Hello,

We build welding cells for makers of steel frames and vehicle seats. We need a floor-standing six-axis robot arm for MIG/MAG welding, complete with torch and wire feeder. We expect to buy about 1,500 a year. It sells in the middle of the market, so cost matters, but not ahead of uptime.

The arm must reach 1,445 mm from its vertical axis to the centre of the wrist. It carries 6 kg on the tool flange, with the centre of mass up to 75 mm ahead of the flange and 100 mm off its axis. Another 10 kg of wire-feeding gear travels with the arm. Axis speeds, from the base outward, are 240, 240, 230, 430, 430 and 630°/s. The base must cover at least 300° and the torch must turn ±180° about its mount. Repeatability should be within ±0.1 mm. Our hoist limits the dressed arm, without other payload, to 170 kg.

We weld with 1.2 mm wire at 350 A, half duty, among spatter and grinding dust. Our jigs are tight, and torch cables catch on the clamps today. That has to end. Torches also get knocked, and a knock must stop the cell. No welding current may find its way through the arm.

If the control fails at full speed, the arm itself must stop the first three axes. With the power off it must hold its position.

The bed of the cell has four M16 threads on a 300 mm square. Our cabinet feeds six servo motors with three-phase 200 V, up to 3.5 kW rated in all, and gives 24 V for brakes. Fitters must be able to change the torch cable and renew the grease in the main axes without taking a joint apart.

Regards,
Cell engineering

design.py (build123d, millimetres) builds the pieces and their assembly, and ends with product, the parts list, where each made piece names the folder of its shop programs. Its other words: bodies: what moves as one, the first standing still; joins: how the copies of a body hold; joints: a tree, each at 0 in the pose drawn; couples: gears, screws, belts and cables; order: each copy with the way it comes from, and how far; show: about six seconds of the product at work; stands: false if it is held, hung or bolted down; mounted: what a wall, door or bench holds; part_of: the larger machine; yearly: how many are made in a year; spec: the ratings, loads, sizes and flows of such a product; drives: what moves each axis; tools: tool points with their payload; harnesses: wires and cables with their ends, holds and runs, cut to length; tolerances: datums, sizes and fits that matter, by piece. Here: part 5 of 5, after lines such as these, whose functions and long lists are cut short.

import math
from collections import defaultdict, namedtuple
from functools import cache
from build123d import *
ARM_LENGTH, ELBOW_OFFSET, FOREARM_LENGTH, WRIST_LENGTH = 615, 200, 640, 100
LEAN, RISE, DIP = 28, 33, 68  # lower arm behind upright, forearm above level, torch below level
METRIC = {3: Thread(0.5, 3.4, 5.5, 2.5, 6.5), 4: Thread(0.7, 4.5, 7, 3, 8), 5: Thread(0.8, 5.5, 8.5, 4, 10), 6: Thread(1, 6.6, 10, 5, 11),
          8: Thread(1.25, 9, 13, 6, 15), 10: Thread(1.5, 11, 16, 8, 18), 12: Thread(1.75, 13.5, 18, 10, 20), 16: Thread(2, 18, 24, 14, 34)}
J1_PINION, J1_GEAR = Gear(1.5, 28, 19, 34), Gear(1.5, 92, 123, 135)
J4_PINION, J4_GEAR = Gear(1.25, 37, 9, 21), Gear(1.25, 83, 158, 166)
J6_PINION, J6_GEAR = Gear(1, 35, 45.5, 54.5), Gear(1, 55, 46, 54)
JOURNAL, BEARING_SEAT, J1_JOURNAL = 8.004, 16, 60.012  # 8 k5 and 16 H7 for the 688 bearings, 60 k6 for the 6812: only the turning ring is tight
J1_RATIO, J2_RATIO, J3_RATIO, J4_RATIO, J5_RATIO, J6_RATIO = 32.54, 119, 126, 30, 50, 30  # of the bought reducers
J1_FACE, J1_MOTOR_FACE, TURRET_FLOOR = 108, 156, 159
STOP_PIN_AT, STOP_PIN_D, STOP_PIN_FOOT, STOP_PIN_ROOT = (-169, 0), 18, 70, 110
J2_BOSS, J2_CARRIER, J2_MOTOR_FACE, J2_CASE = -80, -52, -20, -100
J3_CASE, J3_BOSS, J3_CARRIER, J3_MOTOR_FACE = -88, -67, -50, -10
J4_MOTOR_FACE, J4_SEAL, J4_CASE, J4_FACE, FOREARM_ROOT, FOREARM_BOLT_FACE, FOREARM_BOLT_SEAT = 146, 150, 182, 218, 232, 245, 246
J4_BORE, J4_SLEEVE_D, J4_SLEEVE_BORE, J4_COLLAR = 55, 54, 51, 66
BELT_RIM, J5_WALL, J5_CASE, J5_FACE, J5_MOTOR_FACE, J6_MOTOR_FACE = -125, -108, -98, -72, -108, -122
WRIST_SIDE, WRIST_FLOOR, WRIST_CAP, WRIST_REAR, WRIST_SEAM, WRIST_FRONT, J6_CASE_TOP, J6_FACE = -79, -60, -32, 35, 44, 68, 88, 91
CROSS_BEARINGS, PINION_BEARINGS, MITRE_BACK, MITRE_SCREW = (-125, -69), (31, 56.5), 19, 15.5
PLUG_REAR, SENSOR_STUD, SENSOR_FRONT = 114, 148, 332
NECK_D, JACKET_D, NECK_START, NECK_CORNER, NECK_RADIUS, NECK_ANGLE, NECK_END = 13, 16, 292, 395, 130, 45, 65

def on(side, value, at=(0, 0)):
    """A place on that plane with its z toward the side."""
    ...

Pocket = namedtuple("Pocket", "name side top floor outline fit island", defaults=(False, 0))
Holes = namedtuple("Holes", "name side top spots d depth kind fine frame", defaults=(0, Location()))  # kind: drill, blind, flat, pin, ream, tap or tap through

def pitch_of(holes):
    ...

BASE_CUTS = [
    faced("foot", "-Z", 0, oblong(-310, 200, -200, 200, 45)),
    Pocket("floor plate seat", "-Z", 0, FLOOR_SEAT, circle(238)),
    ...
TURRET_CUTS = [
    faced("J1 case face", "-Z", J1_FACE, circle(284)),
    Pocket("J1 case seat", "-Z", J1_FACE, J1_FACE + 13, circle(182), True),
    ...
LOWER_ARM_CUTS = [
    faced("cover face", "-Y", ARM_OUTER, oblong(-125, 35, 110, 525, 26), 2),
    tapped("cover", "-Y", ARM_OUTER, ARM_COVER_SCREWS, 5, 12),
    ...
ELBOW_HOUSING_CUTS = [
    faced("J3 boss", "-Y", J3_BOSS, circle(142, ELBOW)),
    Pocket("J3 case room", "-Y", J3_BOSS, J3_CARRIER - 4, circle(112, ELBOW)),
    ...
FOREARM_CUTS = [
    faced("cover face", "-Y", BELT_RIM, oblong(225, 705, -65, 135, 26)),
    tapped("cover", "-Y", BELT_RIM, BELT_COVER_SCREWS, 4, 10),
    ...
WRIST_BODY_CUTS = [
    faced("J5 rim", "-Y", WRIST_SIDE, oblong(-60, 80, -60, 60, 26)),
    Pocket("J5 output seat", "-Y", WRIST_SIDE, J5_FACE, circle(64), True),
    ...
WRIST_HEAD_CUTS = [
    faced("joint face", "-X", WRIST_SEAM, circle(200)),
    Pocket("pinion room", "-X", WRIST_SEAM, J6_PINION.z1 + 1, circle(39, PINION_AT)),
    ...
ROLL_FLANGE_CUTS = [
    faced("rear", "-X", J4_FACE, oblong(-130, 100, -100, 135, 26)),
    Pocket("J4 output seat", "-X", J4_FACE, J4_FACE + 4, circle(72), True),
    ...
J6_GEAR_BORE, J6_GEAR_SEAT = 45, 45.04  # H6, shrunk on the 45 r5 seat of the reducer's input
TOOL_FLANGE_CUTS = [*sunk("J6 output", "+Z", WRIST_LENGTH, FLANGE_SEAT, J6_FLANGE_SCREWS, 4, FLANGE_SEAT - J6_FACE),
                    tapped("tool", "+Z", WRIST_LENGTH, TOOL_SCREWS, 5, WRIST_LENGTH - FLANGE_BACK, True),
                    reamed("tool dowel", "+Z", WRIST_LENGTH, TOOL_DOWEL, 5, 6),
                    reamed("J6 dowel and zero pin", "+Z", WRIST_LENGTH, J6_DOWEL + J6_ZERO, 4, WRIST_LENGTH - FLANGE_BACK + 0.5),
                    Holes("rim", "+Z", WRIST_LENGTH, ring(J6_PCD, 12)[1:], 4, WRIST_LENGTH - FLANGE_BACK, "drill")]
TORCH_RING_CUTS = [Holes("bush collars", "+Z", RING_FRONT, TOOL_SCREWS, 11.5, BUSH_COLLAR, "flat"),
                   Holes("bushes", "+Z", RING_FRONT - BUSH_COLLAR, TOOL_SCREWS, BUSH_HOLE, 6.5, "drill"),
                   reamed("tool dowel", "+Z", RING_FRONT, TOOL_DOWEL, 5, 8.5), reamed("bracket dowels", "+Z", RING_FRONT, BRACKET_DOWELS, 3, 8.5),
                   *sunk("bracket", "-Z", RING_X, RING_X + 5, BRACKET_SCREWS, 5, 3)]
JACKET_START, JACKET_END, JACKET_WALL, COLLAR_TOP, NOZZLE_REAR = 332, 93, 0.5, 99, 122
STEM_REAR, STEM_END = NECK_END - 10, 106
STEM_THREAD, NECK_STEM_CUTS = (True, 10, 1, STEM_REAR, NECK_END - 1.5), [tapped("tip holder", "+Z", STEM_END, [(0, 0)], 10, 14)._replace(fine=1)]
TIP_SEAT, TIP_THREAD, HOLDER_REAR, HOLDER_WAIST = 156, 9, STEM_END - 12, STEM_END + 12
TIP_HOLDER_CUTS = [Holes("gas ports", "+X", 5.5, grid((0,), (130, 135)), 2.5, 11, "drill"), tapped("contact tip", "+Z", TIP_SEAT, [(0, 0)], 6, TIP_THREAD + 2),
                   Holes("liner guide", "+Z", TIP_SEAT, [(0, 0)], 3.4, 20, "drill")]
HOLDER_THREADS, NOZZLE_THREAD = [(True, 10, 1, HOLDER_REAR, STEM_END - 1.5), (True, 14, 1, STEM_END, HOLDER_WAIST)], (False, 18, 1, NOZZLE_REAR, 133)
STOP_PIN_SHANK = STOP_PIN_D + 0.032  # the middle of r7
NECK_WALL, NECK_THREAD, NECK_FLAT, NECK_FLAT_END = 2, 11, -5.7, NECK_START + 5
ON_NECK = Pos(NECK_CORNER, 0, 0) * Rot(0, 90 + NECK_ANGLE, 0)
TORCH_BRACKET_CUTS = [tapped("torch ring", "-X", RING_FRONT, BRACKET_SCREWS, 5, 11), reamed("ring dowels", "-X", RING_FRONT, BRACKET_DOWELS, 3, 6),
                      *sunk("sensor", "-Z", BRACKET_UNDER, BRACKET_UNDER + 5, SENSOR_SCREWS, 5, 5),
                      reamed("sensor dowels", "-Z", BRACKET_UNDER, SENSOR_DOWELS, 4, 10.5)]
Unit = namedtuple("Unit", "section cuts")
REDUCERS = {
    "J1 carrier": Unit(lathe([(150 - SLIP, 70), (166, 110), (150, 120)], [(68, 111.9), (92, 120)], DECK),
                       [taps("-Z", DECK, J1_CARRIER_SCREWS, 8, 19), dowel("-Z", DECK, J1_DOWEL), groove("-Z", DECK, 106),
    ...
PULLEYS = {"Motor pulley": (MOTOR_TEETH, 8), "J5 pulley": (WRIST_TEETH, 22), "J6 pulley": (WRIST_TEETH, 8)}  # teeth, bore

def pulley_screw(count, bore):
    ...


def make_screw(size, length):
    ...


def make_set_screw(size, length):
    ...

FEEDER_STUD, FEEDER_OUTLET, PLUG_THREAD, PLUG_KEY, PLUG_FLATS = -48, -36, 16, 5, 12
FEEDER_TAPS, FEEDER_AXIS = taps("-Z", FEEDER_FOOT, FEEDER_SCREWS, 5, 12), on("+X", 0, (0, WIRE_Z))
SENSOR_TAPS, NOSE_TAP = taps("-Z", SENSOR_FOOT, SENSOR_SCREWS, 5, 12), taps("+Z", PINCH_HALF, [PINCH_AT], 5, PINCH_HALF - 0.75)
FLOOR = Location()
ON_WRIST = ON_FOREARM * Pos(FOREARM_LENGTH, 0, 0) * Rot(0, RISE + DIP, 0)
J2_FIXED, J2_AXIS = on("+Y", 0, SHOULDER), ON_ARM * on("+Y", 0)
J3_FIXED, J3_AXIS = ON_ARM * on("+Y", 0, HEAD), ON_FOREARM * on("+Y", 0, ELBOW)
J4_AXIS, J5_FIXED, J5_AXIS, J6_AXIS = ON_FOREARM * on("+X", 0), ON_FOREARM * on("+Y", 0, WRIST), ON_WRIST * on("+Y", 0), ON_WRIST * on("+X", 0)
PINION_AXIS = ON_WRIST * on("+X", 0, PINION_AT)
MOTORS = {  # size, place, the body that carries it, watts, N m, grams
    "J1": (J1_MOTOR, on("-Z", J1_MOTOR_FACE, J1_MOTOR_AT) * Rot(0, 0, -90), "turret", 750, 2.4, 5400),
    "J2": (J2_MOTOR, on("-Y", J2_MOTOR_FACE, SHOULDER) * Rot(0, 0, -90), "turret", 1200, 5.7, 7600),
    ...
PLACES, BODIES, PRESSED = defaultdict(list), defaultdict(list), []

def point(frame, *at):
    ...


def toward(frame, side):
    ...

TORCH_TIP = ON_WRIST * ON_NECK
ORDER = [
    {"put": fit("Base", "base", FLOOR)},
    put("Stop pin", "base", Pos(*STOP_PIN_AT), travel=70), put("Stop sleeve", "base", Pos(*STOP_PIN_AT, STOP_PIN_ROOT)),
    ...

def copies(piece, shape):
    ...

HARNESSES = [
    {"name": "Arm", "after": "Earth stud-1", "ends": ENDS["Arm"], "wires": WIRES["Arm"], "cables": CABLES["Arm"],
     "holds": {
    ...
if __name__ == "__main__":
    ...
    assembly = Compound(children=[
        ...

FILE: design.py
        *copies("Set screw M4x4", make_set_screw(4, 4)),  # Set screw M4x4
        *copies("Set screw M4x6", make_set_screw(4, 6)),  # Set screw M4x6
        *copies("Screw M4x8", make_screw(4, 8)),  # Screw M4x8
        *copies("Screw M4x10", make_screw(4, 10)),  # Screw M4x10
        *copies("Screw M4x12", make_screw(4, 12)),  # Screw M4x12
        *copies("Screw M4x16", make_screw(4, 16)),  # Screw M4x16
        *copies("Screw M4x20", make_screw(4, 20)),  # Screw M4x20
        *copies("Screw M4x25", make_screw(4, 25)),  # Screw M4x25
        *copies("Screw M5x8", make_screw(5, 8)),  # Screw M5x8
        *copies("Screw M5x12", make_screw(5, 12)),  # Screw M5x12
        *copies("Screw M5x16", make_screw(5, 16)),  # Screw M5x16
        *copies("Screw M5x20", make_screw(5, 20)),  # Screw M5x20
        *copies("Screw M5x25", make_screw(5, 25)),  # Screw M5x25
        *copies("Screw M5x35", make_screw(5, 35)),  # Screw M5x35
        *copies("Screw M6x16", make_screw(6, 16)),  # Screw M6x16
        *copies("Screw M6x20", make_screw(6, 20)),  # Screw M6x20
        *copies("Screw M6x25", make_screw(6, 25)),  # Screw M6x25
        *copies("Screw M6x30", make_screw(6, 30)),  # Screw M6x30
        *copies("Screw M8x20", make_screw(8, 20)),  # Screw M8x20

        *copies("Screw M8x25", make_screw(8, 25)),  # Screw M8x25
        *copies("Screw M8x30", make_screw(8, 30)),  # Screw M8x30
        *copies("Screw M10x25", make_screw(10, 25)),  # Screw M10x25
        *copies("Screw M10x30", make_screw(10, 30)),  # Screw M10x30
        *copies("Screw M10x35", make_screw(10, 35)),  # Screw M10x35
        *copies("Screw M10x40", make_screw(10, 40)),  # Screw M10x40
    ])

# ---------------------------------------------------------------- product
WHITE, MOTOR_BLACK, CASTING = "#e9eadf paint", "#17161a paint", "aluminium A356"
GEAR_STEEL, SHAFT_STEEL, SHEET_STEEL, BAR = "case-hardening steel 16MnCr5", "alloy steel 42CrMo4", "steel DC01", "aluminium 6061-T6"
MADE = [
    ("cast iron", WHITE, ["Base"]),
    (CASTING, WHITE, ["Turret", "Lower arm", "Elbow housing", "Motor hood", "Roll flange", "Forearm", "Belt cover", "Wrist body", "Wrist head"]),
    (SHEET_STEEL, WHITE, ["Floor plate", "Battery lid", "Turret lid", "Turret cover", "Arm cover", "Elbow cover", "Zero strip", "Wrist lid"]),
    ("mild steel S235", WHITE, ["Connector plate", "Socket plate", "Clamp stand", "Turret stay"]),
    ("mild steel S235", "zinc steel", ["Motor plate", "Harness post", "Turret post"]),
    ("structural steel S355", "#4a1c22 paint", ["Feeder bracket"]),
    (GEAR_STEEL, "steel", ["J1 pinion", "J1 gear", "J4 pinion", "J4 gear", "J6 pinion", "J6 gear"]),
    (SHAFT_STEEL, "blackened steel", ["Cross shaft", "Tool flange", "Stop block", "Stop pin"]),
    ("steel C45", "blackened steel", ["J1 sleeve", "Mitre spacer", "Pulley spacer"]),
    (BAR, "aluminium", ["J4 sleeve", "J6 sleeve", "Torch ring", "Torch bracket", "Sensor spacer"]),
    (BAR, WHITE, ["Cable guard"]),
    ("phenolic laminate", "black plastic", ["Insulating disc", "Insulating bush", "Guide mouth"]),
    ("acetal (POM)", "black plastic", ["Insulating plate", "Glide plate", "J1 mouth"]),
    ("rubber", "black rubber", ["Panel gasket", "Battery gasket", "Turret gasket", "Elbow gasket"]),
    ("foam", "black rubber", ["Lid gasket"]),
    ("wear steel 450 HB", "blackened steel", ["J2 pressure ring", "J3 pressure ring"]),
    ("PTFE", "white plastic", ["Collar"]),
    ("copper", "copper", ["Torch neck", "Neck stem"]),
    ("stainless steel 304", "chrome", ["Neck jacket", "Guide tube"]),
    ("copper", "chrome", ["Nozzle"]),
    ("brass C360", "brass", ["Tip holder"]),
    ("FR4", "green plastic", ["Battery board"]),
]


def bought(name, finish, material, grams, *threads):
    return {"bought": name, "finish": finish, "material": material, "grams": grams, "threads": list(threads)}


def thread(male, d, pitch, start, end, frame=FLOOR):
    return {"male": male, "d": d, "pitch": pitch, "from": point(frame, 0, 0, start), "to": point(frame, 0, 0, end)}


def threads_of(*cuts):
    return [thread(False, c.d, pitch_of(c), 0, -c.depth, on(c.side, c.top, at)) for c in cuts if isinstance(c, Holes) and "tap" in c.kind
            for at in c.spots]


REDUCER_TYPES = {
    "J1": (f"hollow cycloidal reducer RV-50C, {J1_RATIO}:1, 490 N m, with main bearings and lip seal", {"carrier": 7900, "case": 4200, "input": 600}),
    "J2": (f"cycloidal reducer UA25, {J2_RATIO}:1, 500 N m, with main bearings, lip seal and input gear", {"carrier": 4400, "case": 2200, "input": 300}),
    "J3": (f"cycloidal reducer RV-25N, {J3_RATIO}:1, 245 N m, with main bearings, lip seal and input gear", {"carrier": 2700, "case": 1100, "input": 200}),
    "J4": (f"large-bore strain wave reducer unit size 32, {J4_RATIO}:1, bore {J4_BORE}, sealed, with crossed roller bearing",
           {"output": 1800, "case": 950, "input": 400}),
    "J5": (f"hollow strain wave reducer unit size 17, {J5_RATIO}:1, sealed, with crossed roller bearing", {"output": 400, "case": 400, "input": 100}),
    "J6": (f"flat large-bore strain wave reducer unit size 25, {J6_RATIO}:1, 15 N m, bore 41, input seat 45 r5, sealed, with crossed roller bearing",
           {"output": 450, "case": 700, "input": 150}),
}
FEEDER, SENSOR = "MIG feeder unit with 42 V 80 W gear motor, encoder and 24 V gas valve", "torch shock sensor with 24 V switch, insulated core and neck clamp"
CABLE_END = "end of a 350 A coaxial torch cable, insulated, with hexagon socket and coupling nut M16 x 1.5"
NOZZLE_INSULATOR = "350 A nozzle insulator, brass with a core of glass-filled silicone resin for 400 C"
PIECES = {name: {"folder": name.lower().replace(" ", "_"), "material": material, "finish": finish} for material, finish, names in MADE for name in names}
PIECES["Torch neck"]["threads"] = [thread(False, 10, 1, NECK_END, NECK_END - NECK_THREAD, ON_NECK)]
PIECES["Neck stem"]["threads"] = [thread(*STEM_THREAD), *threads_of(*NECK_STEM_CUTS)]
PIECES["Tip holder"]["threads"] = [*[thread(*sizes) for sizes in HOLDER_THREADS], *threads_of(*TIP_HOLDER_CUTS)]
PIECES["Nozzle"]["threads"] = [thread(*NOZZLE_THREAD)]
for axis, (size, _, _, watts, torque, grams) in MOTORS.items():
    kind = (f"AC robot servo motor 200 V {watts} W, {torque} N m at {round(9.55 * watts / torque, -2):.0f} rpm, top speed 5000 rpm, {size.side} x {size.length}, "
            "with 24 V spring brake, 17-bit absolute encoder, key and shaft seal")
    end_thread = [thread(False, size.end_screw, METRIC[size.end_screw].pitch, size.reach, size.reach - 16)] if size.end_screw else []
    PIECES |= {axis + " stator": bought(kind, MOTOR_BLACK, "steel", 0.58 * grams),
               axis + " brake": bought(kind, MOTOR_BLACK if size.side > 100 else "aluminium", "steel", 0.15 * grams),
               axis + " encoder": bought(kind, MOTOR_BLACK, "aluminium", 0.05 * grams),
               axis + " rotor": bought(kind, "steel", "steel", 0.22 * grams, *end_thread)}
for axis, (kind, parts) in REDUCER_TYPES.items():
    PIECES |= {f"{axis} {part}": bought(kind, "blackened steel" if axis == "J6" else "steel", "steel", grams,
                                        *threads_of(*REDUCERS.get(f"{axis} {part}", Unit([], [])).cuts)) for part, grams in parts.items()}
for (name, (count, bore)), grams in zip(PULLEYS.items(), (17, 20, 31)):
    PIECES[name] = bought(f"toothed pulley HTD {count}-5M-09 with two flanges, bore {bore} H7 with keyway", "aluminium", "aluminium", grams,
                          *threads_of(pulley_screw(count, bore)))
for name in PLACES:
    for word, standard in (("Screw ", "ISO4762 "), ("Set screw ", "ISO4026 "), ("Dowel ", "ISO2338 ")):
        if name.startswith(word):
            PIECES[name] = {"bought": name.replace(word, standard), "finish": "blackened steel"}
    if name.startswith("O-ring"):
        PIECES[name] = {"bought": f"ORING {name.split()[1]}x2", "material": "rubber NBR"}
for part in ("inner", "outer"):
    PIECES |= {"Bearing 688 " + part: {"bought": "BEARING 688"},  # the 2RS kind, whose seals keep the grease from the belts
               "Bearing 6812 " + part: bought("ball bearing 6812, 60 x 78 x 10", "steel", "steel", 52)}
PIECES |= {
    "Earth stud": {"bought": "ISO4762 M5x10", "finish": "zinc steel"},
    "Anchor screw": {"bought": "ISO4762 M16x25", "finish": "zinc steel", "hosted": True},  # M16x50 into the bed of the cell, drawn down to the floor line
    "Washer M16": {"bought": "ISO7089 M16", "finish": "zinc steel"},
    "Thick washer": bought("hardened washer 10.5 x 20 x 3", "blackened steel", "steel", 5),
    "Hard washer": bought("hardened washer 6.4 x 12 x 2", "blackened steel", "steel", 1.3),
    "Clinch nut": {"bought": "CLINCH M5"},
    "Dowel": {"bought": "ISO2338 8x16"},
    "Diamond pin": bought("hardened diamond locating pin, shank 8 p6 x 8, head 8 f7 x 8", "steel", "steel", 5),
    "Diamond pin 4x12": bought("hardened diamond locating pin, shank 4 p6 x 6, head 4 f7 x 6", "steel", "steel", 1),
    "Tool dowel": bought("ground glass-epoxy dowel 5 x 16", "#b9b98a plastic", "FR4", 0.6),
    "Key": bought("parallel key DIN 6885 A 2 x 2 x 6", "steel", "steel", 0.2),
    "Grease plug": bought("taper plug DIN 906 M10 x 1, with thread sealant", "blackened steel", "steel", 4, thread(True, 10, 1, 0, -8)),
    "J1 seal": bought("lip seal 52 x 62 x 7", "black rubber", "rubber NBR", 13),
    "J4 seal": bought("lip seal 54 x 66 x 7", "black rubber", "rubber NBR", 14),
    "Wrist seal": bought("lip seal 40 x 47 x 4", "black rubber", "rubber NBR", 4),
    "J1 end washer": bought("shaft end washer 6.6 x 28 x 2.5", "steel", "steel", 11),
    "J4 end washer": bought("shaft end washer 4.5 x 16 x 2", "steel", "steel", 3),
    "Mitre gear": bought("hardened mitre bevel gear, module 1, 20 teeth, bore 8 H7 with keyway", "steel", "steel", 16,
                         thread(False, 4, 0.7, 8, 4, on("+X", 0, (0, MITRE_SCREW)))),
    "J5 belt": bought("toothed belt HTD 630-5M-9", "black rubber", "rubber CR", 22),
    "J6 belt": bought("toothed belt HTD 840-5M-9", "black rubber", "rubber CR", 29),
    "Buffer": bought("polyurethane buffer 32 x 30 with M8 stud", "#dfe3b0 plastic", "TPU", 38, thread(True, 8, 1.25, 0, -14)),
    "Stop sleeve": bought("polyurethane spring tube 18 x 22 x 38", "#dfe3b0 plastic", "TPU", 6),
    "Breather": bought("breather plug M5", "brass", "brass", 12, thread(True, 5, 0.8, 0, -6)),
    "Cable clamp": bought("cushioned two-ear cable clamp 19", "zinc steel", "steel", 25),
    "Hose clamp": bought("cushioned two-ear conduit clamp 23", "zinc steel", "steel", 30),
    "Base clamp": bought("cushioned two-ear harness clamp", "zinc steel", "steel", 25),
    "Post clamp": bought("cushioned two-ear harness clamp on a spacer", "zinc steel", "steel", 40),
    "Conduit clamp": bought("two-ear conduit clamp NW 36", "black plastic", "PA6", 15),
    "Conduit gland": bought("split rubber conduit gland NW 36", "black rubber", "rubber NBR", 8),
    "J2 grommet": bought("split rubber taper grommet 26 x 10", "black rubber", "rubber NBR", 12),
    "Tie bar": bought("hexagon spacer stud M5 x 45", "zinc steel", "steel", 20, thread(True, 5, 0.8, 0, -8)),
    "Glide tape": bought("self-adhesive nylon glide tape 25 x 0.5", "white plastic", "PA6", 8),
    "Barrel strip": bought("self-adhesive EPDM sponge strip 4 x 2, 270 long", "black rubber", "foam", 0.5),
    "Mouth strip": bought("self-adhesive EPDM sponge strip 4 x 2, 90 long", "black rubber", "foam", 0.2),
    "Wrist plug": bought("socket screw plug M6 x 6, with thread sealant", "blackened steel", "steel", 1, thread(True, 6, 1, 0, -6)),
    "Wave washer": bought("wave washer 12.4 x 15.6 x 0.2 for a 16 mm bearing, 1.8 high", "steel", "spring steel", 0.1) | {"flexible": True},
    "Hood grommet": bought("split rubber edge grommet, D shape 22 x 8", "black rubber", "rubber NBR", 5),
    "Cable clip": bought("cushioned P-clip", "zinc steel", "steel", 4),
    "Power inlet": bought("heavy-duty inlet 250 V, male modules 4 x 40 A, 8 x 16 A, 12 x 10 A and earth, in a coded bulkhead housing size 10 B with lever",
                          "grey paint", "aluminium", 230),
    "Controller socket": bought("heavy-duty socket, 42 poles 10 A, female, in a coded bulkhead housing size 10 B with lever", "grey paint", "aluminium", 190),
    "Feeder inlet": bought("M23 flange inlet, 12 pins", "zinc steel", "brass", 45),
    "Feeder socket": bought("M23 flange socket, 12 poles", "zinc steel", "brass", 45, thread(True, 23, 1, 20, 8)),
    "Plug boot": bought("M23 angled plug, 12 poles, with coupling nut and rubber boot", "#55565c plastic", "PA6", 150, thread(False, 23, 1, 8, 20)),
    "Feeder base": bought(FEEDER, "#6b2630 paint", "aluminium", 350, *threads_of(FEEDER_TAPS)),
    "Feeder body": bought(FEEDER, "#4b4c50 paint", "aluminium", 750),
    "Feeder arms": bought(FEEDER, MOTOR_BLACK, "steel", 250),
    "Feeder rolls": bought(FEEDER, "blackened steel", "steel", 450, thread(True, 16, 1.5, FEEDER_STUD - PLUG_KEY, FEEDER_STUD - PLUG_THREAD, FEEDER_AXIS)),
    "Feeder guard": bought(FEEDER, "clear", "PC", 90),
    "Feeder motor": bought(FEEDER, MOTOR_BLACK, "steel", 1500),
    "Sensor body": bought(SENSOR, "aluminium", "aluminium", 330, *threads_of(SENSOR_TAPS)),
    "Sensor boot": bought(SENSOR, "black rubber", "rubber CR", 70),
    "Sensor nose": bought(SENSOR, "chrome", "aluminium", 110, *threads_of(NOSE_TAP)),
    "Sensor sleeve": bought(SENSOR, "white plastic", "PBT-GF30", 35),
    "Sensor core": bought(SENSOR, "chrome", "brass", 300, thread(True, 16, 1.5, SENSOR_STUD + PLUG_KEY, SENSOR_STUD + PLUG_THREAD)),
    "Sensor seal": bought(SENSOR, "black rubber", "rubber FKM", 0.2),
    "Torch plug": bought("torch " + CABLE_END, "black plastic", "brass", 85),
    "Torch nut": bought("torch " + CABLE_END, "black plastic", "brass", 30, thread(False, 16, 1.5, PLUG_THREAD - 1, PLUG_KEY)),
    "Feeder plug": bought("feeder " + CABLE_END, "black plastic", "brass", 25),
    "Feeder nut": bought("feeder " + CABLE_END, "black plastic", "brass", 30, thread(False, 16, 1.5, PLUG_THREAD - 1, PLUG_KEY)),
    "Neck sleeve": bought("glass-braided silicone sleeving 13 x 0.4, 250 C", "white plastic", "silicone", 4),
    "Insulator shell": bought(NOZZLE_INSULATOR, "brass", "brass", 20, thread(True, 18, 1, 132, NOZZLE_REAR)),
    "Insulator core": bought(NOZZLE_INSULATOR, "white plastic", "glass", 4),
    "Insulator nut": bought(NOZZLE_INSULATOR, "brass", "brass", 5, thread(False, 14, 1, STEM_END + 1, HOLDER_WAIST)),
    "Contact tip": bought("contact tip M6 x 45 for 1.2 mm wire", "copper", "copper", 14, thread(True, 6, 1, TIP_SEAT, TIP_SEAT - TIP_THREAD)),
    "Neck liner": bought("wound spring steel neck liner 3.2 x 1.6", "steel", "steel", 11) | {"flexible": True},
}


def hinge(name, parent, child, frame, z=0, span=None):
    return {"name": name, "type": "hinge", "on": parent, "moves": child, "at": point(frame, 0, 0, z),
            "axis": toward(frame, "+Z")} | ({"range": span} if span else {})


def couple(follows, drive, follower, driver, **how):
    return {"follows": follows, "drive": drive, "between": [follower, driver], **how}


def placed(band, cuts, *names):
    """The named bores are H7, and their axes lie within the band."""
    return {"features": [{"at": point(on(cut.side, cut.top, (a, b)), 0, 0, -2), "d": 2 * radius, "size": "H7", "position": band}
                         for cut in cuts if cut.name in names
                         for a, b, radius in (cut.outline if isinstance(cut, Pocket) else [(*spot, cut.d / 2) for spot in cut.spots])]}


# Pin holes and the spigot seats that they go with
TOLERANCES = {"Base": placed(0.025, BASE_CUTS, "J1 carrier seat", "J1 dowel"),
              "Turret": placed(0.025, TURRET_CUTS, "J2 carrier seat", "J2 dowel"),
              "Lower arm": placed(0.03, LOWER_ARM_CUTS, "J2 case seat", "J2 case dowel"),
              "Elbow housing": placed(0.025, ELBOW_HOUSING_CUTS, "J3 carrier seat", "J3 dowel"),
              "Roll flange": placed(0.025, ROLL_FLANGE_CUTS, "J4 output seat", "J4 dowel", "forearm dowels"),
              "Forearm": placed(0.025, FOREARM_CUTS, "dowels"),
              "Wrist body": placed(0.02, WRIST_BODY_CUTS, "head dowels"),
              "Wrist head": placed(0.02, WRIST_HEAD_CUTS, "dowels"),
              "Tool flange": placed(0.02, TOOL_FLANGE_CUTS, "J6 dowel and zero pin", "tool dowel"),
              "Torch ring": placed(0.015, TORCH_RING_CUTS, "bracket dowels", "tool dowel"),
              "Torch bracket": placed(0.015, TORCH_BRACKET_CUTS, "ring dowels")}
# Press and shrink fits
TOLERANCES |= {"J6 gear": {"features": [{"at": [0, 0, J6_GEAR.z0 + 2], "d": J6_GEAR_BORE, "size": "H6"}]},
               "Stop pin": {"features": [{"at": [0, 0, STOP_PIN_ROOT - 2], "d": STOP_PIN_SHANK, "size": "js7"}]},
               "Cross shaft": {"features": [{"at": [0, 0, z + 2], "d": JOURNAL, "size": "js5"} for z in CROSS_BEARINGS]}}

product = {
    "name": "Six-axis arc welding robot",
    "yearly": 1500,
    "pieces": PIECES,
    "bodies": dict(BODIES),
    "joins": [[a, b, "press"] for a, b in (
        ("J1 seal-1", "Turret-1"), ("J4 seal-1", "Elbow housing-1"), ("Wrist seal-1", "Wrist body-1"), ("Bearing 6812 inner-1", "J1 gear-1"),
        ("Bearing 688 inner-1", "Cross shaft-1"), ("Bearing 688 inner-2", "Cross shaft-1"), ("Bearing 688 inner-3", "J6 pinion-1"),
        ("Bearing 688 inner-4", "J6 pinion-1"), ("J6 gear-1", "J6 input-1"), ("Stop pin-1", "Base-1"), ("Stop sleeve-1", "Stop pin-1"),
        ("Conduit gland-1", "Turret-1"), ("Conduit gland-2", "Elbow housing-1"), ("J2 grommet-1", "Turret-1"), *PRESSED)]
    + [["Torch neck-1", "Sensor core-1", "clamp"]]
    + [[a, b, "glue"] for a, b in (
        ("Guide mouth-1", "Elbow housing-1"), ("Guide mouth-2", "Forearm-1"), ("Guide tube-1", "Guide mouth-2"), ("Glide tape-1", "Base-1"),
        ("Barrel strip-1", "Motor hood-1"), ("Mouth strip-1", "Motor hood-1"))],
    "joints": [
        hinge("J1", "base", "turret", FLOOR, J1_FACE, [-170, 170]),
        hinge("J2", "turret", "arm", J2_AXIS, J2_BOSS, [LEAN - 90, LEAN + 155]),
        hinge("J3", "arm", "elbow", J3_AXIS, J3_CASE, [RISE - LEAN - 155, RISE - LEAN + 85]),
        hinge("J4", "elbow", "forearm", J4_AXIS, J4_CASE, [-155, 155]),
        hinge("J5", "forearm", "wrist", J5_AXIS, J5_CASE, [-135 - RISE - DIP, 135 - RISE - DIP]),
        hinge("J6", "wrist", "tool", J6_AXIS, WRIST_FRONT, [-205, 205]),
        hinge("J1 input", "turret", "J1 input", FLOOR, J1_GEAR.z0),
        hinge("J4 input", "elbow", "J4 input", J4_AXIS, J4_GEAR.z1),
        hinge("J5 input", "forearm", "J5 input", J5_AXIS, J5_CASE),
        hinge("J6 input", "wrist", "J6 input", J6_AXIS, WRIST_FRONT),
        hinge("J6 pinion", "wrist", "J6 pinion", PINION_AXIS, J6_PINION.z0),
        hinge("cross shaft", "wrist", "cross shaft", J5_AXIS, J5_FACE),
        *[hinge(axis + " rotor", body, axis + " rotor", place) for axis, (_, place, body, *_) in MOTORS.items()],
    ],
    "couples": [
        couple("J1 input", "J1", "J1 input-1", "J1 carrier-1", ratio=J1_RATIO, unit=True),
        couple("J1 rotor", "J1 input", "J1 pinion-1", "J1 gear-1", ratio=J1_GEAR.teeth / J1_PINION.teeth),
        couple("J2 rotor", "J2", "J2 input-1", "J2 case-1", ratio=J2_RATIO - 1, unit=True),
        couple("J3 rotor", "J3", "J3 input-1", "J3 carrier-1", ratio=1 - J3_RATIO, unit=True),
        couple("J4 input", "J4", "J4 input-1", "J4 output-1", ratio=-J4_RATIO, unit=True),
        couple("J4 rotor", "J4 input", "J4 pinion-1", "J4 gear-1", ratio=-J4_GEAR.teeth / J4_PINION.teeth),
        couple("J5 input", "J5", "J5 input-1", "J5 output-1", ratio=-J5_RATIO, unit=True),
        couple("J5 rotor", "J5 input", "Motor pulley-1", "J5 pulley-1", belt="J5 belt-1"),
        couple("J6 input", "J6", "J6 input-1", "J6 output-1", ratio=-J6_RATIO, unit=True),
        couple("J6 pinion", "J6 input", "J6 pinion-1", "J6 gear-1", ratio=-J6_GEAR.teeth / J6_PINION.teeth),
        couple("cross shaft", "J6 pinion", "Mitre gear-1", "Mitre gear-2", ratio=1),
        couple("J6 rotor", "cross shaft", "J6 pulley-2", "J6 pulley-1", belt="J6 belt-1"),
    ],
    # Rated and peak: the lesser of the reducer's rating and the motor's torque through the gearing at 63 to 85 %.
    # Top speeds are reached above the motors' rated speed, at less torque: 4950 rpm on J6, and 4720 on J2, whose motor has the fast 9 A
    # winding of its frame, like the Sanyo R2AA13120D.
    "drives": [{"joint": axis, "by": [axis + " stator-1", axis + " rotor-1"], "rated": rated, "peak": peak, "speed": speed,
                "brake": True} | ({"with": "J5"} if axis == "J6" else {})
               for axis, rated, peak, speed in (("J1", 205, 615, 240), ("J2", 500, 1250, 240), ("J3", 238, 612, 230), ("J4", 33, 100, 430), ("J5", 16, 34, 430),
                                                ("J6", 9.5, 25, 630))],
    "tools": [{"on": "Tool flange-1", "at": point(ON_WRIST, WRIST_LENGTH, 0, 0), "payload_kg": 6}],
    "tolerances": TOLERANCES,
    "order": ORDER,
    "harnesses": HARNESSES,
    "show": [
        {"move": {"J1": -50, "J2": 52, "J3": 22, "J4": 25, "J5": -60, "J6": -50}, "seconds": 1.5},
        {"move": {"J2": 64, "J3": 24, "J5": -68}, "seconds": 0.6},
        {"move": {"J1": 20, "J4": -25, "J6": 50}, "seconds": 2.4, "steady": True},
        {"move": {"J2": 30, "J3": 0, "J4": -70, "J5": -140, "J6": 160}, "seconds": 1},
        {"move": dict.fromkeys(MOTORS, 0), "seconds": 1},
    ],
    "stands": False,
    "mounted": ["Base-1"],
    "part_of": "robot welding cell",
    # 145 kg of bare arm, and an estimated 7 kg of feeder, sensor and torch
    "spec": {"grams": 152000, "volts": 200, "watts": 3132,
             "loads": [{"on": "Tool flange-1", "newtons": 59, "way": [0, 0, -1]}, {"on": "Feeder bracket-1", "newtons": 98, "way": [0, 0, -1]}],
             "flows": [{"of": "shielding gas", "bar": 0.2, "in": point(ON_WRIST, PLUG_REAR + 2, 0, 3), "out": point(TORCH_TIP, 5.4, 0, 188), "bore": 2}]},
}
